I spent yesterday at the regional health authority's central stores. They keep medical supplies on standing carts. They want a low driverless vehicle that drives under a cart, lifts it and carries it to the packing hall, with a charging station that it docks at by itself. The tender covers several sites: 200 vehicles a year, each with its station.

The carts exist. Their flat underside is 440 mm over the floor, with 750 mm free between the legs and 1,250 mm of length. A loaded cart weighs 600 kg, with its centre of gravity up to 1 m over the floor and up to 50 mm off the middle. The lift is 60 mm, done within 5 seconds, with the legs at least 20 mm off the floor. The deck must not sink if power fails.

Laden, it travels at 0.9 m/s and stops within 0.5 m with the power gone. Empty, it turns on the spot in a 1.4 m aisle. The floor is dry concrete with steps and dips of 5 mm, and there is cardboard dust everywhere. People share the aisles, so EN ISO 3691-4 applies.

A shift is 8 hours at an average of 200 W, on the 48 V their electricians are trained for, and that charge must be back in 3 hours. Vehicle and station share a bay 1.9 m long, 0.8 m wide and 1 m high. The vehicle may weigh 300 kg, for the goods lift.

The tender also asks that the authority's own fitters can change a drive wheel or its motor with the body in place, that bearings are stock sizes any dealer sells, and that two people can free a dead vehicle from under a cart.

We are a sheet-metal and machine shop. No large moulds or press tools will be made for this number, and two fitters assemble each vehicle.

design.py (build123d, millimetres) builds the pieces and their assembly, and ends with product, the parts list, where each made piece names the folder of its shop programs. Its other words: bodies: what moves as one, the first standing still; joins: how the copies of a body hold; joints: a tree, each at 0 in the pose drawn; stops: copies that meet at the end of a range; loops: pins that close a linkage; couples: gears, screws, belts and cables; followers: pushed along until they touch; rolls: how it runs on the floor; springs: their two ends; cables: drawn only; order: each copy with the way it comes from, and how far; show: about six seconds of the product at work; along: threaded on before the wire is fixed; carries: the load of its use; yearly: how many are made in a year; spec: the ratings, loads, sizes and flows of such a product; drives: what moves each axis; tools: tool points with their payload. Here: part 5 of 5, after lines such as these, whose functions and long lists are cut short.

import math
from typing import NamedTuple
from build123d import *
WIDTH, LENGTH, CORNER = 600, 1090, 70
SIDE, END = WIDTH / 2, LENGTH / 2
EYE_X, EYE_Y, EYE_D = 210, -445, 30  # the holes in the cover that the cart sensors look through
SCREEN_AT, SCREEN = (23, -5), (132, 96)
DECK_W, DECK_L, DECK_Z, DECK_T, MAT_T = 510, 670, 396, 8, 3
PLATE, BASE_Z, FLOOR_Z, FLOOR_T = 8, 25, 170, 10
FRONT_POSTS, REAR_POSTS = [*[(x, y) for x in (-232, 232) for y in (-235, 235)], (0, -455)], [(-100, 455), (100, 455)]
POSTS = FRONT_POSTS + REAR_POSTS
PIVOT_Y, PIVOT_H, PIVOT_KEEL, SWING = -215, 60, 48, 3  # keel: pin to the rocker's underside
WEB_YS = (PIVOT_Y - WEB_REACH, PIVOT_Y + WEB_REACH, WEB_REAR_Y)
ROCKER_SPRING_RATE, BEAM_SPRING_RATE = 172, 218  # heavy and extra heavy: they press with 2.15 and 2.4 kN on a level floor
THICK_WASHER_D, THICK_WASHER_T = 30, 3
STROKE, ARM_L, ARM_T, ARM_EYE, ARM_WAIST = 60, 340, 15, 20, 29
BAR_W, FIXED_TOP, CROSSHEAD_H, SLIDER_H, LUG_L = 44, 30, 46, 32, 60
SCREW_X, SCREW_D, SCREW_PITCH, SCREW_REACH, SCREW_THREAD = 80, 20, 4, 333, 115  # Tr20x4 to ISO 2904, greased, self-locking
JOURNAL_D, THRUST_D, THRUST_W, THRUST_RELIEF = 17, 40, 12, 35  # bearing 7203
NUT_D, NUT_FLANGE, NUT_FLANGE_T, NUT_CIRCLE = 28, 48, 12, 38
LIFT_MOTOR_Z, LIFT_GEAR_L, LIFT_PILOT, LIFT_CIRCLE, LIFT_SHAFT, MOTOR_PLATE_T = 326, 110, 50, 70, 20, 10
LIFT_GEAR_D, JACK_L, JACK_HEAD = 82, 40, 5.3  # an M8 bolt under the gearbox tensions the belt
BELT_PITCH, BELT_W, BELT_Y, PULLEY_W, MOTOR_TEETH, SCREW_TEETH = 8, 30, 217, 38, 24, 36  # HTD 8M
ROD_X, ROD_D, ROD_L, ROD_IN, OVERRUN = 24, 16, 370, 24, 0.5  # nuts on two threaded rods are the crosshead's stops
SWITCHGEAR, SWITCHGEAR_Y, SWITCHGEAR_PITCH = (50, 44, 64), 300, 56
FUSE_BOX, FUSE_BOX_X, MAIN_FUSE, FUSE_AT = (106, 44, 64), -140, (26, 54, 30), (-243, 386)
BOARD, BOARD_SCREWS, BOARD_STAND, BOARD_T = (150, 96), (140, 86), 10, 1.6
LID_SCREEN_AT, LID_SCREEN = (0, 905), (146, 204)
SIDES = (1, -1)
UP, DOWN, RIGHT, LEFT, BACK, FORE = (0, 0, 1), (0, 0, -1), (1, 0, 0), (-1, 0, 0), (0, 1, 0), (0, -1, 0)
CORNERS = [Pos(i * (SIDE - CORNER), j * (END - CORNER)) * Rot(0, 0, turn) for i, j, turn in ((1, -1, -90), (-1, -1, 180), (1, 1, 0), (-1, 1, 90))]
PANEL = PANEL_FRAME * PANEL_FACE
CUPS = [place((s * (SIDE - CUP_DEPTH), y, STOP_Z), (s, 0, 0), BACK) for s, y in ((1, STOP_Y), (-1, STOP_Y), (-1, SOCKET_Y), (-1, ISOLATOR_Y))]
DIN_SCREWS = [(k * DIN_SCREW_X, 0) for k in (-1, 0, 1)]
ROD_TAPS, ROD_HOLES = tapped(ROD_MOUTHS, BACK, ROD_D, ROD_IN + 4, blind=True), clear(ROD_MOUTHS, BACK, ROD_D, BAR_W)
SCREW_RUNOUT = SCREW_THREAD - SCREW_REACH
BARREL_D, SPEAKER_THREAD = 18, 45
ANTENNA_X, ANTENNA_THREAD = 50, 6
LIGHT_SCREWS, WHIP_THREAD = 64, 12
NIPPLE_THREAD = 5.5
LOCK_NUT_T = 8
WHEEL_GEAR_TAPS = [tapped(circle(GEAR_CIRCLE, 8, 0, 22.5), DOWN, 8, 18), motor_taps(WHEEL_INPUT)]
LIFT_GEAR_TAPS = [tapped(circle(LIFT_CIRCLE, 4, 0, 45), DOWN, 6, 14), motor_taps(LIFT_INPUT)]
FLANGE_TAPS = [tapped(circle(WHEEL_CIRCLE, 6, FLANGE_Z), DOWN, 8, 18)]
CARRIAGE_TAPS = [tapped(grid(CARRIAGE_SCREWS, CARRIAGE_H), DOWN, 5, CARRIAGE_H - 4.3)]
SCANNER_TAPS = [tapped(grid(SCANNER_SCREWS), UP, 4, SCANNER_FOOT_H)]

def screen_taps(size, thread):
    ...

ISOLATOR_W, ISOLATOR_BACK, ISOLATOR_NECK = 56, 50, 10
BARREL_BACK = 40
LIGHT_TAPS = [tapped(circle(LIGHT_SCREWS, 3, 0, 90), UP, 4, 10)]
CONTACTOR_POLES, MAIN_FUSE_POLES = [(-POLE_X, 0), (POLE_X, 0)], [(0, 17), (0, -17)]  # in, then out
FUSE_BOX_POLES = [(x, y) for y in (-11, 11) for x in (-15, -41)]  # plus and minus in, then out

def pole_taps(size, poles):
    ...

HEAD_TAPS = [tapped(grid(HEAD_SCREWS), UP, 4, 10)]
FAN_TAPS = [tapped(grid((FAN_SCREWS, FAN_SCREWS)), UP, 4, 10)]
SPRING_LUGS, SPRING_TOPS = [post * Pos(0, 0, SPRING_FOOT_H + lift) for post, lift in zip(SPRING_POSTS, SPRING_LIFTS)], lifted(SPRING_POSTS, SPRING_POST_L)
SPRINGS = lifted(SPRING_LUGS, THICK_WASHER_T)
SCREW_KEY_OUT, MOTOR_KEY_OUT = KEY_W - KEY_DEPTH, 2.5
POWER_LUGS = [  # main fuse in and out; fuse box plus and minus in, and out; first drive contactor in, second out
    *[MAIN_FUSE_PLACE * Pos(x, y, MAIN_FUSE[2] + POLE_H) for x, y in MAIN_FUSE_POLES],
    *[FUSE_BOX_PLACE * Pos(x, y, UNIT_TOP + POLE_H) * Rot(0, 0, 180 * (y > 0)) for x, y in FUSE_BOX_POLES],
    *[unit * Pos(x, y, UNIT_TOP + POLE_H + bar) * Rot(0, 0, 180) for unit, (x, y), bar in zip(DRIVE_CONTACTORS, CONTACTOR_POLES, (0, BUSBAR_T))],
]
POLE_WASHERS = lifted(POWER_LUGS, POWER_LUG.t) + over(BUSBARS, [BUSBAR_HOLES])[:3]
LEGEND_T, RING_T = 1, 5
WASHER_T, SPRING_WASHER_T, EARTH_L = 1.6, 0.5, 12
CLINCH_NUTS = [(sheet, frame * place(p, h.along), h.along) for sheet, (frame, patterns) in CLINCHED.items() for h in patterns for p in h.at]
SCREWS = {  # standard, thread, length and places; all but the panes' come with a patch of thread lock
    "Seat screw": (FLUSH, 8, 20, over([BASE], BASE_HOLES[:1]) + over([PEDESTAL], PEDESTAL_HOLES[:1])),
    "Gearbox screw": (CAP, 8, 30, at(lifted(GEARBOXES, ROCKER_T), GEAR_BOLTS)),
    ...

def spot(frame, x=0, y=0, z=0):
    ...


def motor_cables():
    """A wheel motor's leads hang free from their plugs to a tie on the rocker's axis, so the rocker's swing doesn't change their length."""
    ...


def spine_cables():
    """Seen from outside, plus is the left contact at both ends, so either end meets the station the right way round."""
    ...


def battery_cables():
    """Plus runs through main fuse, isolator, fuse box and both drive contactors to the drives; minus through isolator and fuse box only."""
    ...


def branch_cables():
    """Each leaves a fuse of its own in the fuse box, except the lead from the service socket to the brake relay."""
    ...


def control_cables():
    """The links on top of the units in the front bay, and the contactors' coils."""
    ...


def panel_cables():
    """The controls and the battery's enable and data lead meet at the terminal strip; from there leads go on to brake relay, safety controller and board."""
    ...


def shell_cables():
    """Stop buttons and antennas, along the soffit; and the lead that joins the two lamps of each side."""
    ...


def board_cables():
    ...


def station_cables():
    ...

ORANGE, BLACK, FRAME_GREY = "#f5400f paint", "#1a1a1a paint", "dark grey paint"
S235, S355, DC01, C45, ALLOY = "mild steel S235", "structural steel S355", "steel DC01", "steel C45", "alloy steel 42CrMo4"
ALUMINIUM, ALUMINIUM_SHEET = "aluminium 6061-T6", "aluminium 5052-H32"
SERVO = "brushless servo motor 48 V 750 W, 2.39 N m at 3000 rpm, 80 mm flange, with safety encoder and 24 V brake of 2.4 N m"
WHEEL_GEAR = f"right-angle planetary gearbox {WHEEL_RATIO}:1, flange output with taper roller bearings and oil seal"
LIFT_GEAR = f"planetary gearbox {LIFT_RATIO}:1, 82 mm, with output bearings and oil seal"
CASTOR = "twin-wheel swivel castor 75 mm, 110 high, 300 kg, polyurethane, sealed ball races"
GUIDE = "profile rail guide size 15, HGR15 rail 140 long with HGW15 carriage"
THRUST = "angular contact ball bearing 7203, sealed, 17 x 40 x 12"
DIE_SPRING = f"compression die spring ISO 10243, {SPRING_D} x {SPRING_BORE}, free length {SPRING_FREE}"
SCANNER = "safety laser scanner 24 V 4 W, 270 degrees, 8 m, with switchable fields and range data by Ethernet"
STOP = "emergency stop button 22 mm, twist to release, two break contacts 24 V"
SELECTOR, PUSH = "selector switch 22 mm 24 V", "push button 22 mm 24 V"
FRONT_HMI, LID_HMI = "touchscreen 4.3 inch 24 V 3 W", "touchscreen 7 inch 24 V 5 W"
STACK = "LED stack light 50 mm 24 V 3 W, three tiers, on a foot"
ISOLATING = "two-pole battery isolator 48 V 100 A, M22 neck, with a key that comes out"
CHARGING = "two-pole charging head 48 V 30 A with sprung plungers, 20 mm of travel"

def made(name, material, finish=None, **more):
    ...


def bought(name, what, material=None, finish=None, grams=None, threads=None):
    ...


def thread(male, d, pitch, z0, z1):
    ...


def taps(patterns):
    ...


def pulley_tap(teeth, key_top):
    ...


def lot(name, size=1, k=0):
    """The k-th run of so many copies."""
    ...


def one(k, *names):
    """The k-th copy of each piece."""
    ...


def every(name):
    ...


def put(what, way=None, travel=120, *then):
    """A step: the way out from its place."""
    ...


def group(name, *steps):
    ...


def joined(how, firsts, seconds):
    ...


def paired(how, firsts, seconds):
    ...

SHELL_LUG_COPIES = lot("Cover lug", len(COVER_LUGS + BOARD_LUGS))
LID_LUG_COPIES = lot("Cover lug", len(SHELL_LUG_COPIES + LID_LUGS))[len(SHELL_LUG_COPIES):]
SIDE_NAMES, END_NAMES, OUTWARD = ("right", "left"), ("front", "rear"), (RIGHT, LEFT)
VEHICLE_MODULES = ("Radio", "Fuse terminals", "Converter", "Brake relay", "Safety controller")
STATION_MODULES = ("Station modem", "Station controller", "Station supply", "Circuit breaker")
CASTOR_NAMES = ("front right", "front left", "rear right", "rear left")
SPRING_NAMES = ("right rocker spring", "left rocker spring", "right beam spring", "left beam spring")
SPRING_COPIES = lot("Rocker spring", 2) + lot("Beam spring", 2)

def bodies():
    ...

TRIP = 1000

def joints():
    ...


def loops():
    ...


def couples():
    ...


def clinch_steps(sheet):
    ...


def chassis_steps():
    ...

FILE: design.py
def lift_steps():
    def guides(k, way):
        return [put(lot("Guide rail", 2, k), way), put(lot("Guide screw", 6, k), way), put(lot("Guide carriage", 2, k), FORE, 100, tuple(Vector(way) * 120))]

    def rings(n):
        return [one(k, "Thrust bearing outer", "Thrust bearing inner") for k in (n, n + 2)]

    yield from guides(0, UP)
    yield from (put(lot("Lift switch", 2), UP), put("Inertial sensor-1", UP), put(every("Switch screw") + every("Inertial sensor screw"), UP))
    yield group("screw frame", put("Fixed bar-1"), *[put(r, FORE) for r in rings(0)], *[put(r, BACK) for r in rings(1)], put(lot("Lift screw", 2), FORE, 150), put(lot("Pulley spacer", 2), BACK),
                put(lot("Key", 2), UP), put(lot("Screw pulley", 2), BACK), put(lot("Lock nut", 2), BACK), put(lot("Pulley set screw", 2), UP), put(lot("Stop rod", 2), FORE, ROD_L),
                put(lot("Jam nut", 2), FORE, ROD_L), put(lot("Jam nut", 2, 1), FORE, ROD_L), put(lot("Stop nut", 2), FORE, ROD_L), put("Crosshead-1", FORE), put(lot("Lift nut", 2), FORE),
                put(every("Lift nut screw"), FORE), put(lot("Grease nipple", 2), UP), put(lot("Stop nut", 2, 1), FORE), put(lot("Jam nut", 2, 2), FORE), put("Jack nut-1", UP), put("Jack bolt-1", UP))
    yield from (put("@screw frame", UP), put(every("Fixed bar screw") + every("Crosshead screw"), UP))
    yield group("lift motor", put("Motor plate-1"), put(["Lift gearbox-1", "Lift output-1", "Lift pinion-1"], FORE), put(every("Lift gearbox screw"), BACK),
                put(["Servo motor-3", "Motor shaft-3"], FORE), put(lot("Motor screw", 4, 2), FORE, 200), put("Motor pulley-1", BACK), put("Pulley set screw-3", DOWN, 160))
    yield from (put("@lift motor", UP, 200), put(lot("Washer", 4), BACK, 100, (0, 0, 250)), put(every("Motor plate screw"), BACK, 100))
    yield {"put": ["Belt-1"], "in_place": "wound"}  # the endless belt goes over the pulleys while the motor plate is let down
    yield group("table", put("Lift table-1"), *guides(1, DOWN), put("Slider-1", DOWN), put(every("Slider screw"), DOWN), put(lot("Table lug", 2), DOWN), put(every("Table lug screw"), UP))
    for k, (side, out) in enumerate(zip(SIDE_NAMES, OUTWARD)):
        inward = OUTWARD[1 - k]
        yield group(f"{side} outer arm", put(one(k + 2, "Scissor arm")), put(lot("Bush", 2, k + 2) + one(k, "Centre bush"), inward))
        yield group(f"{side} scissor", put(one(k, "Scissor arm")), put(lot("Bush", 2, k) + one(k, "Centre pin"), inward), put(f"@{side} outer arm", out),
                    put(one(k, "Centre washer"), out), put(one(k, "Centre screw"), out))
        yield from (put(f"@{side} scissor", out, 200), put([*one(k, "Arm pin"), *one(k + 2, "Arm pin")], out, 200))
    yield from (put(lot("Pin set screw", 4), FORE, 40, (0, 0, 300)), put("@table", UP))
    for k, out in enumerate(OUTWARD):
        yield put([*one(k + 4, "Arm pin"), *one(k + 6, "Arm pin")], out, 200)
    yield from (put(lot("Pin set screw", 2, 2), FORE, 200), put(lot("Pin set screw", 2, 3), DOWN, 25, (0, 300, 0)))


def shell_steps():
    yield from (put(lot("Shell post", len(POSTS)), UP, 400), put(every("Post screw"), DOWN))
    for k, (end, out, inward) in enumerate(zip(END_NAMES, (FORE, BACK), (BACK, FORE))):
        yield group(f"{end} contacts", put(one(k, "Contact block")), put(lot("Charging contact", 2, k), out), put(lot("Cable lug", 2, k), inward),
                    put(lot("Spring washer", 4, k) + lot("Spring washer", 2, k + 4), inward), put(lot("Contact screw", 4, k) + lot("Terminal screw", 2, k), inward))
        yield group(f"{end} well", put(one(k, "Scanner well")), *clinch_steps(f"Scanner well-{k + 1}"))
        yield group(f"{end} scanner", put(one(k, "Scanner plate")), put(one(k, "Scanner foot", "Scanner body", "Scanner window"), UP), put(lot("Scanner screw", 4, k), DOWN))
    yield group("lower shell", put("Lower band-1"), *clinch_steps("Lower band-1"), put("@front well", UP), put("@rear well", UP), put("Ledge-1", UP), put("Waist wall-1", UP), put("Waist wall-2", UP),
                put("@front contacts", BACK, 10, (0, 0, -150)), put("@rear contacts", FORE, 10, (0, 0, -150)), put(lot("Contact block screw", 8), FORE), put(lot("Contact block screw", 8, 1), BACK))
    yield from (put("@lower shell", UP, 450), put(lot("Scanner shim", 6), UP), put("@front scanner", RIGHT, 150), put("@rear scanner", LEFT, 150), put(every("Scanner plate screw"), UP))
    yield from (put("Bumper channel-1", FORE, 600), put("Bumper channel-2", BACK, 600))
    for k, out in enumerate((*OUTWARD, FORE, BACK)):
        yield put(lot("Bumper screw", 4, k), out)
    for k in range(2):
        yield {"put": one(k, "Bumper"), "in_place": "threaded"}  # it is drawn into the channel from one end, with its lead last
    for k, out in enumerate(OUTWARD):
        yield from (put(lot("End cap", 2, k), out), put(lot("End cap screw", 2, k), out))
    welded, fitted = [put("Upper band-1"), *clinch_steps("Upper band-1"), put("Soffit-1", DOWN), put(lot("Wheel arch", 2), UP, 250), put(lot("Stop cup", 2, 1), RIGHT, 80, (0, 0, 250))], []
    for k, out in enumerate(OUTWARD):
        inward = OUTWARD[1 - k]
        welded += [put(one(k, "Stop cup", "Antenna pocket"), inward, 80, (0, 0, 250)), put(one(k, "Sensor hood"), out)]
        fitted += [put(one(k, "Emergency stop body", "Emergency stop button"), out), put([*one(k, "Sounder", "Side antenna"), *one(k + 2, "Photoelectric sensor")], out),
                   put([*one(k, "Sounder nut", "Antenna nut"), *one(k + 6, "Button nut"), *one(k + 2, "Sensor nut")], inward, 48, (0, 0, 250)), put(one(k, "Hood window"), out)]
    fitted += [put("Service socket-1", LEFT), put(["Button nut-9", "Isolator-1"], RIGHT, 48, (0, 0, 250)), put("Button nut-10", LEFT), put("Isolator key-1", LEFT)]
    for k, corner in enumerate(CORNERS):
        inward = (-corner.position.X / (SIDE - CORNER), -corner.position.Y / (END - CORNER), 0)
        fitted += [put(one(k, name), inward, 120, (0, 0, 250)) for name in ("Lamp lens", "Lamp strip")]
    yield group("bracket", put("Terminal bracket-1"), *clinch_steps("Terminal bracket-1"))
    yield group("upper shell", *welded, put(lot("Sensor lug", 2), UP), put(SHELL_LUG_COPIES + lot("Corner lug", 2), UP), put(lot("Standoff", 4), DOWN), *fitted,
                put("@bracket", BACK, 130, (0, 0, 250)), put(every("Bracket screw"), FORE), put("Terminal strip-1", UP, 250), put(every("Strip screw"), UP, 250),
                put(lot("Photoelectric sensor", 2), UP), *[put(one(k, "Sensor nut"), DOWN, 48, (-s * EYE_X, -s * EYE_Y, 0), (0, 0, 250)) for k, s in enumerate(SIDES)],
                put("IO board-1", UP, 30, (10, 0, 0), (0, 0, 220)), put(every("Board screw"), UP, 250))
    yield from (put(lot("Waist spacer", len(POSTS)), UP, 250), put("@upper shell", UP, 250), put(lot("Shell washer", len(FRONT_POSTS)), UP, 250), put(every("Shell screw"), UP, 250))
    out, inward = tuple(Plane(PANEL).z_dir), tuple(-Plane(PANEL).z_dir)
    caps = ("Blue button-1", "White button-1", "Black button-1", "White button-2")
    yield group("control panel", put("Control plate-1"), put("Panel bezel-1", FORE), put(["Front screen-1", "Front screen glass-1"], out), put(every("Front screen screw"), inward), put(lot("Legend plate", 3), out),
                *[put(one(k, "Selector body", "Selector knob"), out) for k in (0, 1)], *[put([*one(k, "Button body"), cap], out) for k, cap in enumerate(caps)], put(lot("Button nut", 6), inward))
    yield from (put("@control panel", FORE), put(every("Bezel screw"), FORE))


def rail_steps(k, way, *modules):
    """The modules slide on from the rail's end; their clips also snap on from the front."""
    return [put(one(k, "DIN rail"), way), put(lot("Rail screw", len(DIN_SCREWS), k), way), *[put(f"{name}-1", RIGHT, 300) for name in modules]]


def electric_steps():
    yield group("power unit", put("Power plate-1"), *rail_steps(0, UP, *VEHICLE_MODULES), put(lot("Thermal pad", 3), UP), put([*lot("Servo drive", 3), "Computer-1"], UP),
                put(every("Drive screw") + every("Computer screw"), UP))
    yield from (put("@power unit", UP, 250), put(every("Power plate screw"), UP, 250))
    yield group("tray", put("Battery tray-1"), put([*one(0, "Main fuse", "Branch fuses", "Precharge relay"), *lot("Charge contactor", 2), *lot("Drive contactor", 2)], UP), put(every("Switchgear screw"), UP),
                put(lot("Busbar", 2), UP), put(lot("Power lug", len(POWER_LUGS)), UP), put(lot("Pole washer", len(POLE_WASHERS)), UP), put(every("Pole screw"), UP))
    yield from (put(lot("Tray spacer", 2), UP, 250), put("@tray", UP, 250), put(every("Tray screw") + every("Tray foot screw"), UP, 250), put("Battery-1", UP, 250), put(every("Battery screw"), UP, 250))
    yield from (put("Board cover-1", UP, 150), put(every("Board cover screw"), UP), put("Belly hatch-1", DOWN), put(every("Hatch screw"), DOWN))


def station_steps():
    yield group("controls", put("Backplate-1"), *rail_steps(1, BACK, *STATION_MODULES))
    yield group("cabinet face", put("Cabinet front-1"), put(lot("Backplate spacer", 4), BACK), put("@controls", BACK), put(every("Backplate screw"), FORE),
                put(one(0, "Name plate", "Reflector", "Reflector strip"), FORE), put(["Charging head-1", *lot("Charging plunger", 2)], FORE), put(every("Charging head screw"), BACK))
    for name in ("Cabinet wrap", "Cabinet side"):
        yield group(name.lower(), put(f"{name}-1"), *clinch_steps(f"{name}-1"))
    yield group("cabinet floor", put("Cabinet floor-1"), *clinch_steps("Cabinet floor-1"), put("Earth stud-1", DOWN))
    yield group("door", put("Service door-1"), put("Fan-1", FORE), put(every("Fan screw"), BACK))
    yield group("lid", put("Cabinet lid-1"), put(["Lid screen-1", "Lid screen glass-1"], UP), put(one(0, "Stack light base", "Green light", "Amber light", "Red light", "Stack light cap"), UP),
                put(every("Lid screen screw") + every("Light screw"), DOWN), put("Antenna plate-1", UP), put("Whip antenna-1", UP), put("Whip nut-1", DOWN))
    yield group("station", put("@cabinet wrap"), put("@cabinet side", LEFT), put("@cabinet floor", DOWN, 200), put(LID_LUG_COPIES, UP), put(lot("Plinth bar", 2), DOWN), put(every("Plinth screw"), UP, 600),
                put(["Charger-1", "Earth nut-1"], UP, 600), put(every("Charger screw"), UP, 600), put("Mains inlet-1", BACK), put(every("Inlet screw"), BACK), put("@cabinet face", FORE, 200),
                put(every("Cabinet front screw"), FORE), put("@door", BACK), put(every("Door screw"), BACK), put("@lid", UP), put(every("Lid screw"), UP))
    yield put("@station", BACK)


def top_steps():
    yield group("deck plate", put("Deck-1"), put("Deck skirt-1", DOWN), put("Deck skirt-2", DOWN), put("Deck mat-1", UP), put(every("Deck plug"), UP))
    yield group("cover", put("Top cover-1"), put("Deck wiper-1", DOWN), put(lot("Sensor pane", 2), DOWN), put(every("Pane screw"), UP), put(lot("Pane nut", 4), DOWN))
    yield from (put("@deck plate", UP), put(every("Deck screw"), UP), put("@cover", UP), put(every("Cover screw"), UP))


def away(distance):
    return {"roll": distance, "gap": distance}


product = {
    "name": "Warehouse latent lifting AGV",
    "yearly": 200,
    "pieces": {
        **{k: v for name in ("Base plate", "Frame rail", "Cross web", "Beam pedestal", "Lift floor", "Castor pad", "Motor plate", "Lift table", "Battery tray") for k, v in made(name, S235, FRAME_GREY).items()},
        **{k: v for name in ("Rocker", "Rear beam") for k, v in made(name, S355, FRAME_GREY).items()},
        **{k: v for name in ("Bearing seat", "Slider", "Table lug", "Shell post", "Waist spacer", "Tray spacer", "Power plate") for k, v in made(name, ALUMINIUM).items()},
        **{k: v for name in ("Pivot pin", "Arm pin", "Centre pin") for k, v in made(name, ALLOY, "blackened steel").items()},
        **{k: v for name in ("Lower band", "Ledge", "Waist wall", "Scanner well", "Upper band", "Soffit", "Stop cup", "Antenna pocket", "Control plate", "Panel bezel", "Cabinet wrap", "Cabinet side",
                             "Cabinet floor", "Service door") for k, v in made(name, DC01, ORANGE).items()},
        **{k: v for name in ("Cover lug", "Sensor lug", "Sensor hood", "Scanner plate") for k, v in made(name, S235, ORANGE).items()},
        **{k: v for name in ("Top cover", "Cabinet front", "Cabinet lid") for k, v in made(name, ALUMINIUM_SHEET, BLACK).items()},
        **{k: v for name in ("Deck", "Deck skirt") for k, v in made(name, S235, BLACK).items()},
        **made("Bumper channel", "aluminium 6063-T6", "black anodised aluminium"),
        **{k: v for name in ("Dust cover", "Terminal bracket") for k, v in made(name, "galvanised steel DX51D").items()},
        **{k: v for name in ("Backplate", "Name plate") for k, v in made(name, ALUMINIUM_SHEET).items()},
        **made("Antenna plate", "stainless steel 304"),
        **made("Fixed bar", ALUMINIUM, threads=taps([ROD_TAPS])),
        **made("Plinth bar", ALUMINIUM, BLACK),
        **{k: v for name in ("Pivot spacer", "Pulley spacer") for k, v in made(name, C45, "blackened steel").items()},
        **made("Scissor arm", S355, "blackened steel"),
        **made("Crosshead", C45, "blackened steel"),
        **made("Lift screw", ALLOY, threads=thread(True, SCREW_D, SCREW_PITCH, -SCREW_REACH, SCREW_RUNOUT)),
        **made("Lift nut", "phosphor bronze", threads=thread(False, SCREW_D, SCREW_PITCH, -BAR_W, NUT_FLANGE_T)),
        **made("Wheel core", "cast iron"),
        **made("Wheel tread", "rubber NBR", "black rubber"),
        **made("Deck mat", "rubber NBR", "#262626 rubber"),
        **made("Contact block", "phenolic laminate", "black plastic"),
        **made("Charging contact", "copper", "#4a3028 copper"),
        **made("Lamp lens", "acrylic", "#c8f0d8 plastic"),
        **made("Hood window", "acrylic", "#5a0f0f plastic"),
        **made("IO board", "FR4", "green plastic"),
        **{k: v for name in ("Belly hatch", "Board cover") for k, v in made(name, ALUMINIUM_SHEET).items()},
        **made("Spring lug", S235, FRAME_GREY),
        **made("Spring post", C45, "blackened steel"),
        **made("Wheel arch", DC01, ORANGE),
        **made("Busbar", "copper", "tin"),
        **made("Deck wiper", "rubber NBR", "black rubber"),
        **made("Corner lug", S235, ORANGE),
        **made("Sensor pane", "acrylic", "#1e0a0a plastic"),
        **{name: {"bought": f"{standard} M{d}x{length}, with thread lock"} for name, (standard, d, length, _) in SCREWS.items() if name != "Pane screw"},
        **bought("Pane screw", "{} M{}x{}".format(*SCREWS["Pane screw"][:3]), finish="zinc steel"),
        **bought("Washer", "ISO7089 M8"),
        **bought("Shell washer", "ISO7089 M6"),
        **bought("Spring washer", "DIN137 M5"),
        **bought("Scanner shim", "laminated shim ring 4.3 x 10 x 2, peels in steps of 0.05", "stainless steel", "steel"),
        **bought("Pole washer", "DIN137 M6"),
        **bought("Thrust washer", "ISO7089 M16"),
        **{k: v for name in ("Centre washer", "Preload washer") for k, v in bought(name, f"wide washer 8.4 x {THICK_WASHER_D} x {THICK_WASHER_T}", "steel", "zinc steel").items()},
        **bought("Rocker spring", f"{DIE_SPRING}, heavy, {ROCKER_SPRING_RATE} N/mm", "spring steel", "#b5301f paint", 190),
        **bought("Beam spring", f"{DIE_SPRING}, extra heavy, {BEAM_SPRING_RATE} N/mm", "spring steel", "yellow paint", 190),
        **bought("Pivot nut", "ISO4035 M16x1.5, with thread lock"),
        **bought("Stop rod", f"ROD M{ROD_D}x{ROD_L}, grade 8.8"),
        **bought("Stop nut", f"ISO4032 M{ROD_D}"),
        **bought("Jam nut", f"ISO4035 M{ROD_D}"),
        **bought("Jack bolt", f"ISO4017 M8x{JACK_L}"),
        **bought("Jack nut", "ISO4035 M8"),
        **bought("Earth stud", f"STUD M4x{EARTH_L}"),
        **bought("Earth nut", "ISO4032 M4"),
        **bought("Pane nut", "ISO10511 M4"),
        **bought("Grease nipple", "grease nipple DIN 71412 A M6", "steel", "zinc steel", threads=thread(True, 6, 1, 0, -NIPPLE_THREAD)),
        **bought("Cable lug", "right-angle cable lug M5, 4 mm2", "copper", "tin"),
        **bought("Power lug", "right-angle cable lug M6, 16 mm2, with insulating boot", "copper", "tin"),
        **bought("Clinch nut", "CLINCH M4"),
        **bought("Antenna nut", "ISO4035 M6"),
        **bought("Whip nut", "ISO4035 M12x1"),
        **bought("Standoff", f"STANDOFF M3x{BOARD_STAND}"),
        **bought("Backplate spacer", "spacer sleeve 4.3 x 8 x 16", "steel", "zinc steel"),
        **bought("Pivot bearing outer", "BEARING 6204"),
        **bought("Pivot bearing inner", "BEARING 6204"),
        **bought("Thrust bearing outer", THRUST, "steel", "steel"),
        **bought("Thrust bearing inner", THRUST, "steel", "steel"),
        **bought("Lock nut", "self-locking slotted shaft nut M17x1", "steel", "blackened steel", threads=thread(False, JOURNAL_D, 1, 0, LOCK_NUT_T)),
        **bought("Key", "parallel key DIN 6885 A 5 x 5 x 28", "steel", "steel"),
        **bought("Bush", "flanged dry bush PAF 20165, steel-backed PTFE", "steel", "bronze"),
        **bought("Centre bush", "flanged dry bush PAF 25165, steel-backed PTFE", "steel", "bronze"),
        **bought("Buffer", "rubber buffer 20 x 8 with M6 stud", "rubber", "black rubber", threads=thread(True, 6, 1, 0, -PLATE)),
        **bought("Servo motor", SERVO, "aluminium", "black paint", 2600),
        **bought("Motor shaft", SERVO, "steel", "steel"),
        **bought("Wheel gearbox", WHEEL_GEAR, "steel", "aluminium", 5200, taps(WHEEL_GEAR_TAPS)),
        **bought("Wheel flange", WHEEL_GEAR, "steel", "steel", threads=taps(FLANGE_TAPS)),
        **bought("Wheel pinion", WHEEL_GEAR, "steel", "steel"),
        **bought("Lift gearbox", LIFT_GEAR, "steel", "aluminium", 2100, taps(LIFT_GEAR_TAPS)),
        **bought("Lift output", LIFT_GEAR, "steel", "steel"),
        **bought("Lift pinion", LIFT_GEAR, "steel", "steel"),
        **bought("Screw pulley", f"timing pulley HTD 8M, {SCREW_TEETH} teeth, flanged, bored and keyed", "aluminium", "aluminium", threads=pulley_tap(SCREW_TEETH, JOURNAL_D / 2 + SCREW_KEY_OUT)),
        **bought("Motor pulley", f"timing pulley HTD 8M, {MOTOR_TEETH} teeth, flanged, bored and keyed", "steel", "steel", threads=pulley_tap(MOTOR_TEETH, LIFT_SHAFT / 2 + MOTOR_KEY_OUT)),
        **bought("Belt", "toothed belt HTD 8M, 8 mm pitch, 680 long, 30 wide", "rubber", "black rubber"),
        **bought("Guide rail", GUIDE, "steel", "steel"),
        **bought("Guide carriage", GUIDE, "steel", "steel", 170, taps(CARRIAGE_TAPS)),
        **bought("Castor plate", CASTOR, "steel", "zinc steel"),
        **bought("Castor fork", CASTOR, "steel", "zinc steel"),
        **bought("Castor wheel", CASTOR, "polyurethane", "#b5651d plastic", 480),
        **bought("Battery", "lithium iron phosphate battery pack 48 V 50 Ah, 15 prismatic cells, with management board, protection, thermistor, shunt and a relay that its enable lead closes", "steel", "#27408b paint", 24000),
        **bought("Servo drive", "servo drive 48 V, 20 A rated, 60 A peak, CAN, with brake output, encoder output and safe torque off", "aluminium", "black paint", 650),
        **bought("Thermal pad", "self-adhesive silicone thermal pad 45 x 140 x 1.25, squeezed to 1", "silicone", "grey rubber"),
        **bought("Charge contactor", "two-pole DC contactor 48 V 50 A, coil 24 V", "plastic", "black plastic", 250),
        **bought("Drive contactor", "single-pole DC contactor 48 V 100 A with M6 poles and mirror contact, coil 24 V", "plastic", "black plastic", 300, taps(pole_taps(SWITCHGEAR, CONTACTOR_POLES))),
        **bought("Precharge relay", "precharge relay 48 V with 22 ohm 50 W resistor, coil 24 V", "plastic", "black plastic", 200, taps(pole_taps(SWITCHGEAR, CONTACTOR_POLES[:1]))),
        **bought("Main fuse", "fuse holder 48 V with M6 poles and 63 A main fuse", "plastic", "grey plastic", 80, taps(pole_taps(MAIN_FUSE, MAIN_FUSE_POLES))),
        **bought("Branch fuses", "fuse box 48 V with plus and minus bars of 100 A on M6 poles, a 10 A control fuse, a 5 A precharge fuse and three 20 A charge fuses", "plastic", "grey plastic", 350,
                 taps(pole_taps(FUSE_BOX, FUSE_BOX_POLES))),
        **bought("Isolator", ISOLATING, "plastic", "black plastic", 260, thread(True, 22, 1, 0, ISOLATOR_NECK)),
        **bought("Isolator key", ISOLATING, "plastic", "#b01010 plastic"),
        **bought("Service socket", "panel socket 22 mm with lid, four poles: 48 V 15 A for a hand charger, 24 V 3 A for the brakes", "plastic", "black plastic", 30, thread(True, 22, 1, 0, -16)),
        **bought("Safety controller", "dual-channel safety controller 24 V 6 W with two-axis speed monitor, Ethernet and rail clip", "plastic", "yellow plastic", 450),
        **bought("Brake relay", "brake release relay 24 V with two supplies and rail clip", "plastic", "grey plastic", 110),
        **bought("Fuse terminals", "block of fuse terminals 24 V with rail clip", "plastic", "grey plastic", 220),
        **bought("Converter", "DC converter 48 V to 24 V, 10 A, with rail clip", "aluminium", "aluminium", 550),
        **bought("Radio", "wireless client 24 V 4 W with Ethernet switch and rail clip", "aluminium", "dark grey paint", 300),
        **bought("Computer", "fanless navigation and motion computer 24 V 25 W with three Ethernet and two powered CAN ports", "aluminium", "black paint", 1000),
        **bought("Charger", "battery charger 230 V to 48 V, 15 A, with CAN and its own fan", "aluminium", "aluminium", 4200),
        **bought("Charging head", CHARGING, "plastic", "black plastic", 450, taps(HEAD_TAPS)),
        **bought("Charging plunger", CHARGING, "copper", "copper", 120),
        **bought("Mains inlet", "mains inlet IEC 60320 C14, 230 V 10 A, with two-pole switch and fuse", "plastic", "black plastic", 50),
        **bought("Circuit breaker", "residual current circuit breaker 230 V 10 A with rail clip", "plastic", "light grey plastic", 220),
        **bought("Station supply", "power supply 230 V to 24 V, 2.5 A, with rail clip", "plastic", "grey plastic", 300),
        **bought("Station controller", "small programmable controller 24 V 3 W with CAN, Ethernet and rail clip", "plastic", "grey plastic", 300),
        **bought("Station modem", "wireless LAN modem 2.4 GHz, 24 V 2 W, with rail clip", "plastic", "dark grey plastic", 200),
        **bought("DIN rail", "top-hat rail IEC 60715 35 x 7.5, 250 long", "steel", "zinc steel"),
        **bought("Fan", "fan 80 x 25, 24 V 2 W", "plastic", "black plastic", 80, taps(FAN_TAPS)),
        **bought("Frame grommet", "rubber grommet for a 22 mm hole in 10 mm plate", "rubber", "black rubber"),
        **bought("Terminal strip", "terminal strip 24 V, 21 poles", "plastic", "grey plastic", 120),
        **bought("Inertial sensor", "inertial sensor 24 V 1 W with CAN", "aluminium", "black paint", 50),
        **bought("Lift switch", "inductive proximity switch 24 V, 5 mm", "plastic", "yellow plastic", 25),
        **bought("Photoelectric sensor", "photoelectric sensor M18x1, 24 V", "plastic", "black plastic", 30, thread(True, BARREL_D, 1, 0, -BARREL_BACK)),
        **bought("Sensor nut", "sensor nut M18x1", "brass", "nickel", threads=thread(False, BARREL_D, 1, 0, RING_T)),
        **bought("Scanner foot", SCANNER, "aluminium", "yellow paint", 150, taps(SCANNER_TAPS)),
        **bought("Scanner body", SCANNER, "aluminium", "black paint", 500),
        **bought("Scanner window", SCANNER, "plastic", "#101418 plastic", 150),
        **bought("Bumper", "rubber safety edge 24 V with T-foot, 18 x 12, 1580 long, with 8.2 kilohm end resistor", "rubber", "black rubber"),
        **bought("End cap", "end stop for an 18 mm safety edge", "plastic", "black plastic"),
        **bought("Lamp strip", "self-adhesive LED strip 24 V 1.5 W, green, in silicone", "silicone", "white plastic"),
        **bought("Sounder", "panel sounder 24 V 2 W, M45x1.5", "plastic", "grey plastic", 50, thread(True, SPEAKER_THREAD, 1.5, 0, -14)),
        **bought("Sounder nut", "lock nut M45x1.5", "plastic", "black plastic", threads=thread(False, SPEAKER_THREAD, 1.5, 0, RING_T)),
        **{k: v for name, what in (("Emergency stop body", STOP), ("Selector body", SELECTOR), ("Button body", PUSH))
           for k, v in bought(name, what, "plastic", "black plastic" if what == STOP else "chrome", 30, thread(True, 22, 1, 0, -16)).items()},
        **bought("Button nut", "lock nut M22x1", "plastic", "black plastic", threads=thread(False, 22, 1, 0, RING_T)),
        **bought("Emergency stop button", STOP, "plastic", "#b01010 plastic"),
        **bought("Selector knob", SELECTOR, "plastic", "black plastic"),
        **bought("Blue button", PUSH, "plastic", "#2a6fb5 plastic"),
        **bought("White button", PUSH, "plastic", "white plastic"),
        **bought("Black button", PUSH, "plastic", "black plastic"),
        **bought("Legend plate", "blank legend plate for 22 mm controls", "plastic", "light grey plastic"),
        **bought("Front screen", FRONT_HMI, "plastic", "#2b2b2e plastic", 280, taps(screen_taps(SCREEN, 3))),
        **bought("Front screen glass", FRONT_HMI, "glass", "#6f86a8 plastic"),
        **bought("Lid screen", LID_HMI, "plastic", "#2b2b2e plastic", 560, taps(screen_taps(LID_SCREEN, 4))),

        **bought("Lid screen glass", LID_HMI, "glass", "#7d8790 plastic"),
        **bought("Reflector", "self-adhesive reflector 74 x 52", "plastic", "#8c9298 plastic"),
        **bought("Reflector strip", "self-adhesive reflector 146 x 8", "plastic", "#8c9298 plastic"),
        **bought("Stack light base", STACK, "plastic", "white plastic", 300, taps(LIGHT_TAPS)),
        **bought("Green light", STACK, "plastic", "#5fae9a plastic", 45),
        **bought("Amber light", STACK, "plastic", "#e08a3c plastic", 45),
        **bought("Red light", STACK, "plastic", "#b5301f plastic", 45),
        **bought("Stack light cap", STACK, "plastic", "white plastic", 15),
        **bought("Side antenna", "right-angle antenna 2.4 and 5 GHz with M6 stud", "plastic", "black plastic", 12, thread(True, ANTENNA_THREAD, 1, 0, -10)),
        **bought("Whip antenna", "whip antenna 2.4 GHz with M12x1 stud", "steel", "black plastic", 50, thread(True, WHIP_THREAD, 1, 0, -14)),
    },
    "bodies": bodies(),
    "joins": [  # MIG fillet welds on the plates, TIG seams ground flush on the shells
        *joined("weld", lot("Frame rail", 2), ["Base plate-1", "Lift floor-1", "Beam pedestal-1", *lot("Cross web", len(WEB_YS))]),
        *joined("weld", lot("Cross web", len(WEB_YS)), ["Base plate-1", "Lift floor-1"]),
        *[j for name in ("Castor pad", "Spring lug") for j in paired("weld", lot(name, 4), ["Rocker-1", "Rocker-2", "Rear beam-1", "Rear beam-1"])],
        *joined("weld", ["Soffit-1"], lot("Wheel arch", 2)),
        *joined("weld", ["Lower band-1"], ["Ledge-1", *lot("Scanner well", 2)]),
        *joined("weld", ["Ledge-1"], [*lot("Scanner well", 2), *lot("Waist wall", 2)]),
        *joined("weld", ["Upper band-1"], ["Soffit-1", *SHELL_LUG_COPIES, *lot("Stop cup", len(CUPS)), *[c for name in ("Corner lug", "Sensor lug", "Antenna pocket", "Sensor hood") for c in lot(name, 2)]]),
        *joined("weld", ["Cabinet wrap-1"], ["Cabinet side-1", "Cabinet floor-1", *LID_LUG_COPIES[:2]]),
        *joined("weld", ["Cabinet side-1"], ["Cabinet floor-1", *LID_LUG_COPIES[2:]]),
        *joined("weld", ["Deck-1"], lot("Deck skirt", 2)),
        ["Control plate-1", "Panel bezel-1", "weld"],
        *[j for k in range(4) for j in joined("press", lot("Bush", 2, k), one(k, "Scissor arm"))],
        *paired("press", lot("Centre pin", 2) + lot("Centre bush", 2), lot("Scissor arm", 4)),
        *joined("press", lot("Standoff", 4), ["Soffit-1"]),
        *paired("press", lot("Clinch nut", len(CLINCH_NUTS)), [sheet for sheet, _, _ in CLINCH_NUTS]),  # the sheet flows into a groove of each nut and standoff
        ["Earth stud-1", "Cabinet floor-1", "press"],
        *paired("overmould", lot("Wheel tread", 2), lot("Wheel core", 2)),
        *paired("glue", lot("Thermal pad", 3), lot("Servo drive", 3)),
        *joined("clamp", one(0, *VEHICLE_MODULES), ["DIN rail-1"]),
        *joined("clamp", one(0, *STATION_MODULES), ["DIN rail-2"]),
        *joined("glue", lot("Lamp lens", 4), ["Upper band-1"]),
        *paired("glue", lot("Lamp strip", 4), lot("Lamp lens", 4)),
        *paired("glue", lot("Hood window", 2), lot("Sensor hood", 2)),
        *joined("glue", one(0, "Name plate", "Reflector", "Reflector strip"), ["Cabinet front-1"]),
        ["Deck mat-1", "Deck-1", "glue"],
        ["Deck wiper-1", "Top cover-1", "glue"],
        *joined("snap", lot("Frame grommet", 2), ["Lift floor-1"]),
    ],
    "joints": list(joints()),
    "stops": [{"joint": name, "at": s * SWING, "between": [arm, buffer]}
              for name, arm, pair in (("right rocker", "Rocker-1", (2, 1)), ("left rocker", "Rocker-2", (3, 4)), ("beam", "Rear beam-1", (5, 6))) for s, buffer in zip(SIDES, (f"Buffer-{n}" for n in pair))],
    "loops": list(loops()),
    "couples": list(couples()),
    "followers": [{"joint": name, "between": one(k, "Thrust washer", "Spring lug"), "toward": -1} for k, name in enumerate(SPRING_NAMES)],
    "springs": [{"copy": copy, "from": [name, list(spot(seat))], "to": ["frame", list(spot(top))]} for copy, name, seat, top in zip(SPRING_COPIES, SPRING_NAMES, SPRINGS, SPRING_TOPS)],
    "drives": [  # the lift's peak is its drive's current limit, which spares the belt and the stops
        *[{"joint": f"{side} wheel", "by": one(k, "Servo motor", "Motor shaft"), "rated": 64, "peak": 190, "speed": 600, "brake": True} for k, side in enumerate(SIDE_NAMES)],
        {"joint": "lift", "by": ["Servo motor-3", "Motor shaft-3"], "rated": 7500, "peak": 15000, "speed": 15, "brake": True},
    ],
    "tools": [{"on": "Deck-1", "at": [0, 0, DECK_Z + DECK_T], "payload_kg": 600}],
    "rolls": {"along": list(FORE), "wheels": [*[[f"{side} wheel", *one(k, "Wheel tread")] for k, side in enumerate(SIDE_NAMES)], *[[f"{name} castor", *one(k, "Castor wheel")] for k, name in enumerate(CASTOR_NAMES)]]},
    "carries": [{"on": ["Deck mat-1"], "newtons": 5900}],
    # 48 V, 63 A (8 mm wires of 16 mm2, and busbars): battery, main fuse beside it, isolator in the left side, the fuse box's bars, two drive contactors in series, three servo drives of 20 A rated and 60 A peak.
    #   The contactors cut plus only. The precharge relay (5 A branch fuse) bridges them through 22 ohm, and fills the drives' capacitors against the unswitched minus before they close.
    #   The left selector switches the vehicle on and off by the battery's enable lead.
    # 48 V, 15 A (7 mm), each on leads of its own from a 20 A branch fuse: the rear and the front contacts, dead until their contactor closes; and the service socket, which revives a flat pack or runs the lift.
    # 24 V, 10 A, from the converter (10 A branch fuse) through the fuse terminals: front screen, radio, safety controller, brake relay and computer, whose CAN ports feed the drives' logic and the IO board.
    #   The leads of the converter, the service socket and all 24 V loads have a core for each pole.
    # 3.3 V, 0.5 A, from the IO board's own converter: its processor and CAN transceiver.
    # Each drive feeds its motor and brake through a 9 mm cable and reads its encoder through a 6 mm one. The blue CAN line runs from the computer through all three.
    # The safety controller feeds and reads both scanners, both stop buttons, both bumpers and the reset button on two channels. A yellow lead to each drive takes safe torque off there
    #   and brings its encoder back, so speed and direction choose the scanners' fields, and reversing is held to 0.3 m/s. It lets the drives ramp down, then drops the contactors, and the brakes close. It works all five coils.
    # The right selector has the brake relay free both wheels for pushing, from the 24 V rail or from the service socket; the safety controller then keeps the torque off.
    # Both scanners send their range data to the computer, which steers by them; radio, front screen and safety controller share its third Ethernet port.
    # The IO board (8 mm trunk) reads the other buttons, two lift switches, the inertial sensor and the battery's data, and switches lamps and sounders.
    # Station, 230 V, 10 A: inlet with switch and fuse, circuit breaker, charger and 24 V supply; earth on a stud. Its controller works charger, screen, stack light, fan and modem.
    #   The modem is on the vehicle's wireless LAN; the plungers stay dead until the docked vehicle asks for charge.
    # Cables end at their sockets; plugs, ties and the slack that lets the scanners, the lid and the door come off aren't drawn
    "cables": [*motor_cables(), *spine_cables(), *battery_cables(), *branch_cables(), *control_cables(), *panel_cables(), *shell_cables(), *board_cables(), *station_cables()],
    "order": [*chassis_steps(), *lift_steps(), *shell_steps(), *electric_steps(), *top_steps(), *station_steps()],
    "show": [
        {"light": True, "seconds": 0.3},
        {"move": away(TRIP / 2), "seconds": 1},
        {"move": {"lift": STROKE}, "seconds": 1.2},
        {"move": away(TRIP), "seconds": 1},
        {"move": {"lift": 0}, "seconds": 1},
        {"move": {**away(TRIP - 40), **{f"{name} swivel": 180 for name in CASTOR_NAMES}}, "seconds": 0.5},
        {"move": away(0), "seconds": 1.5},
    ],
    "spec": {
        "grams": 250000,
        "volts": 48, "watts": 200, "run_hours": 8,
    },
}
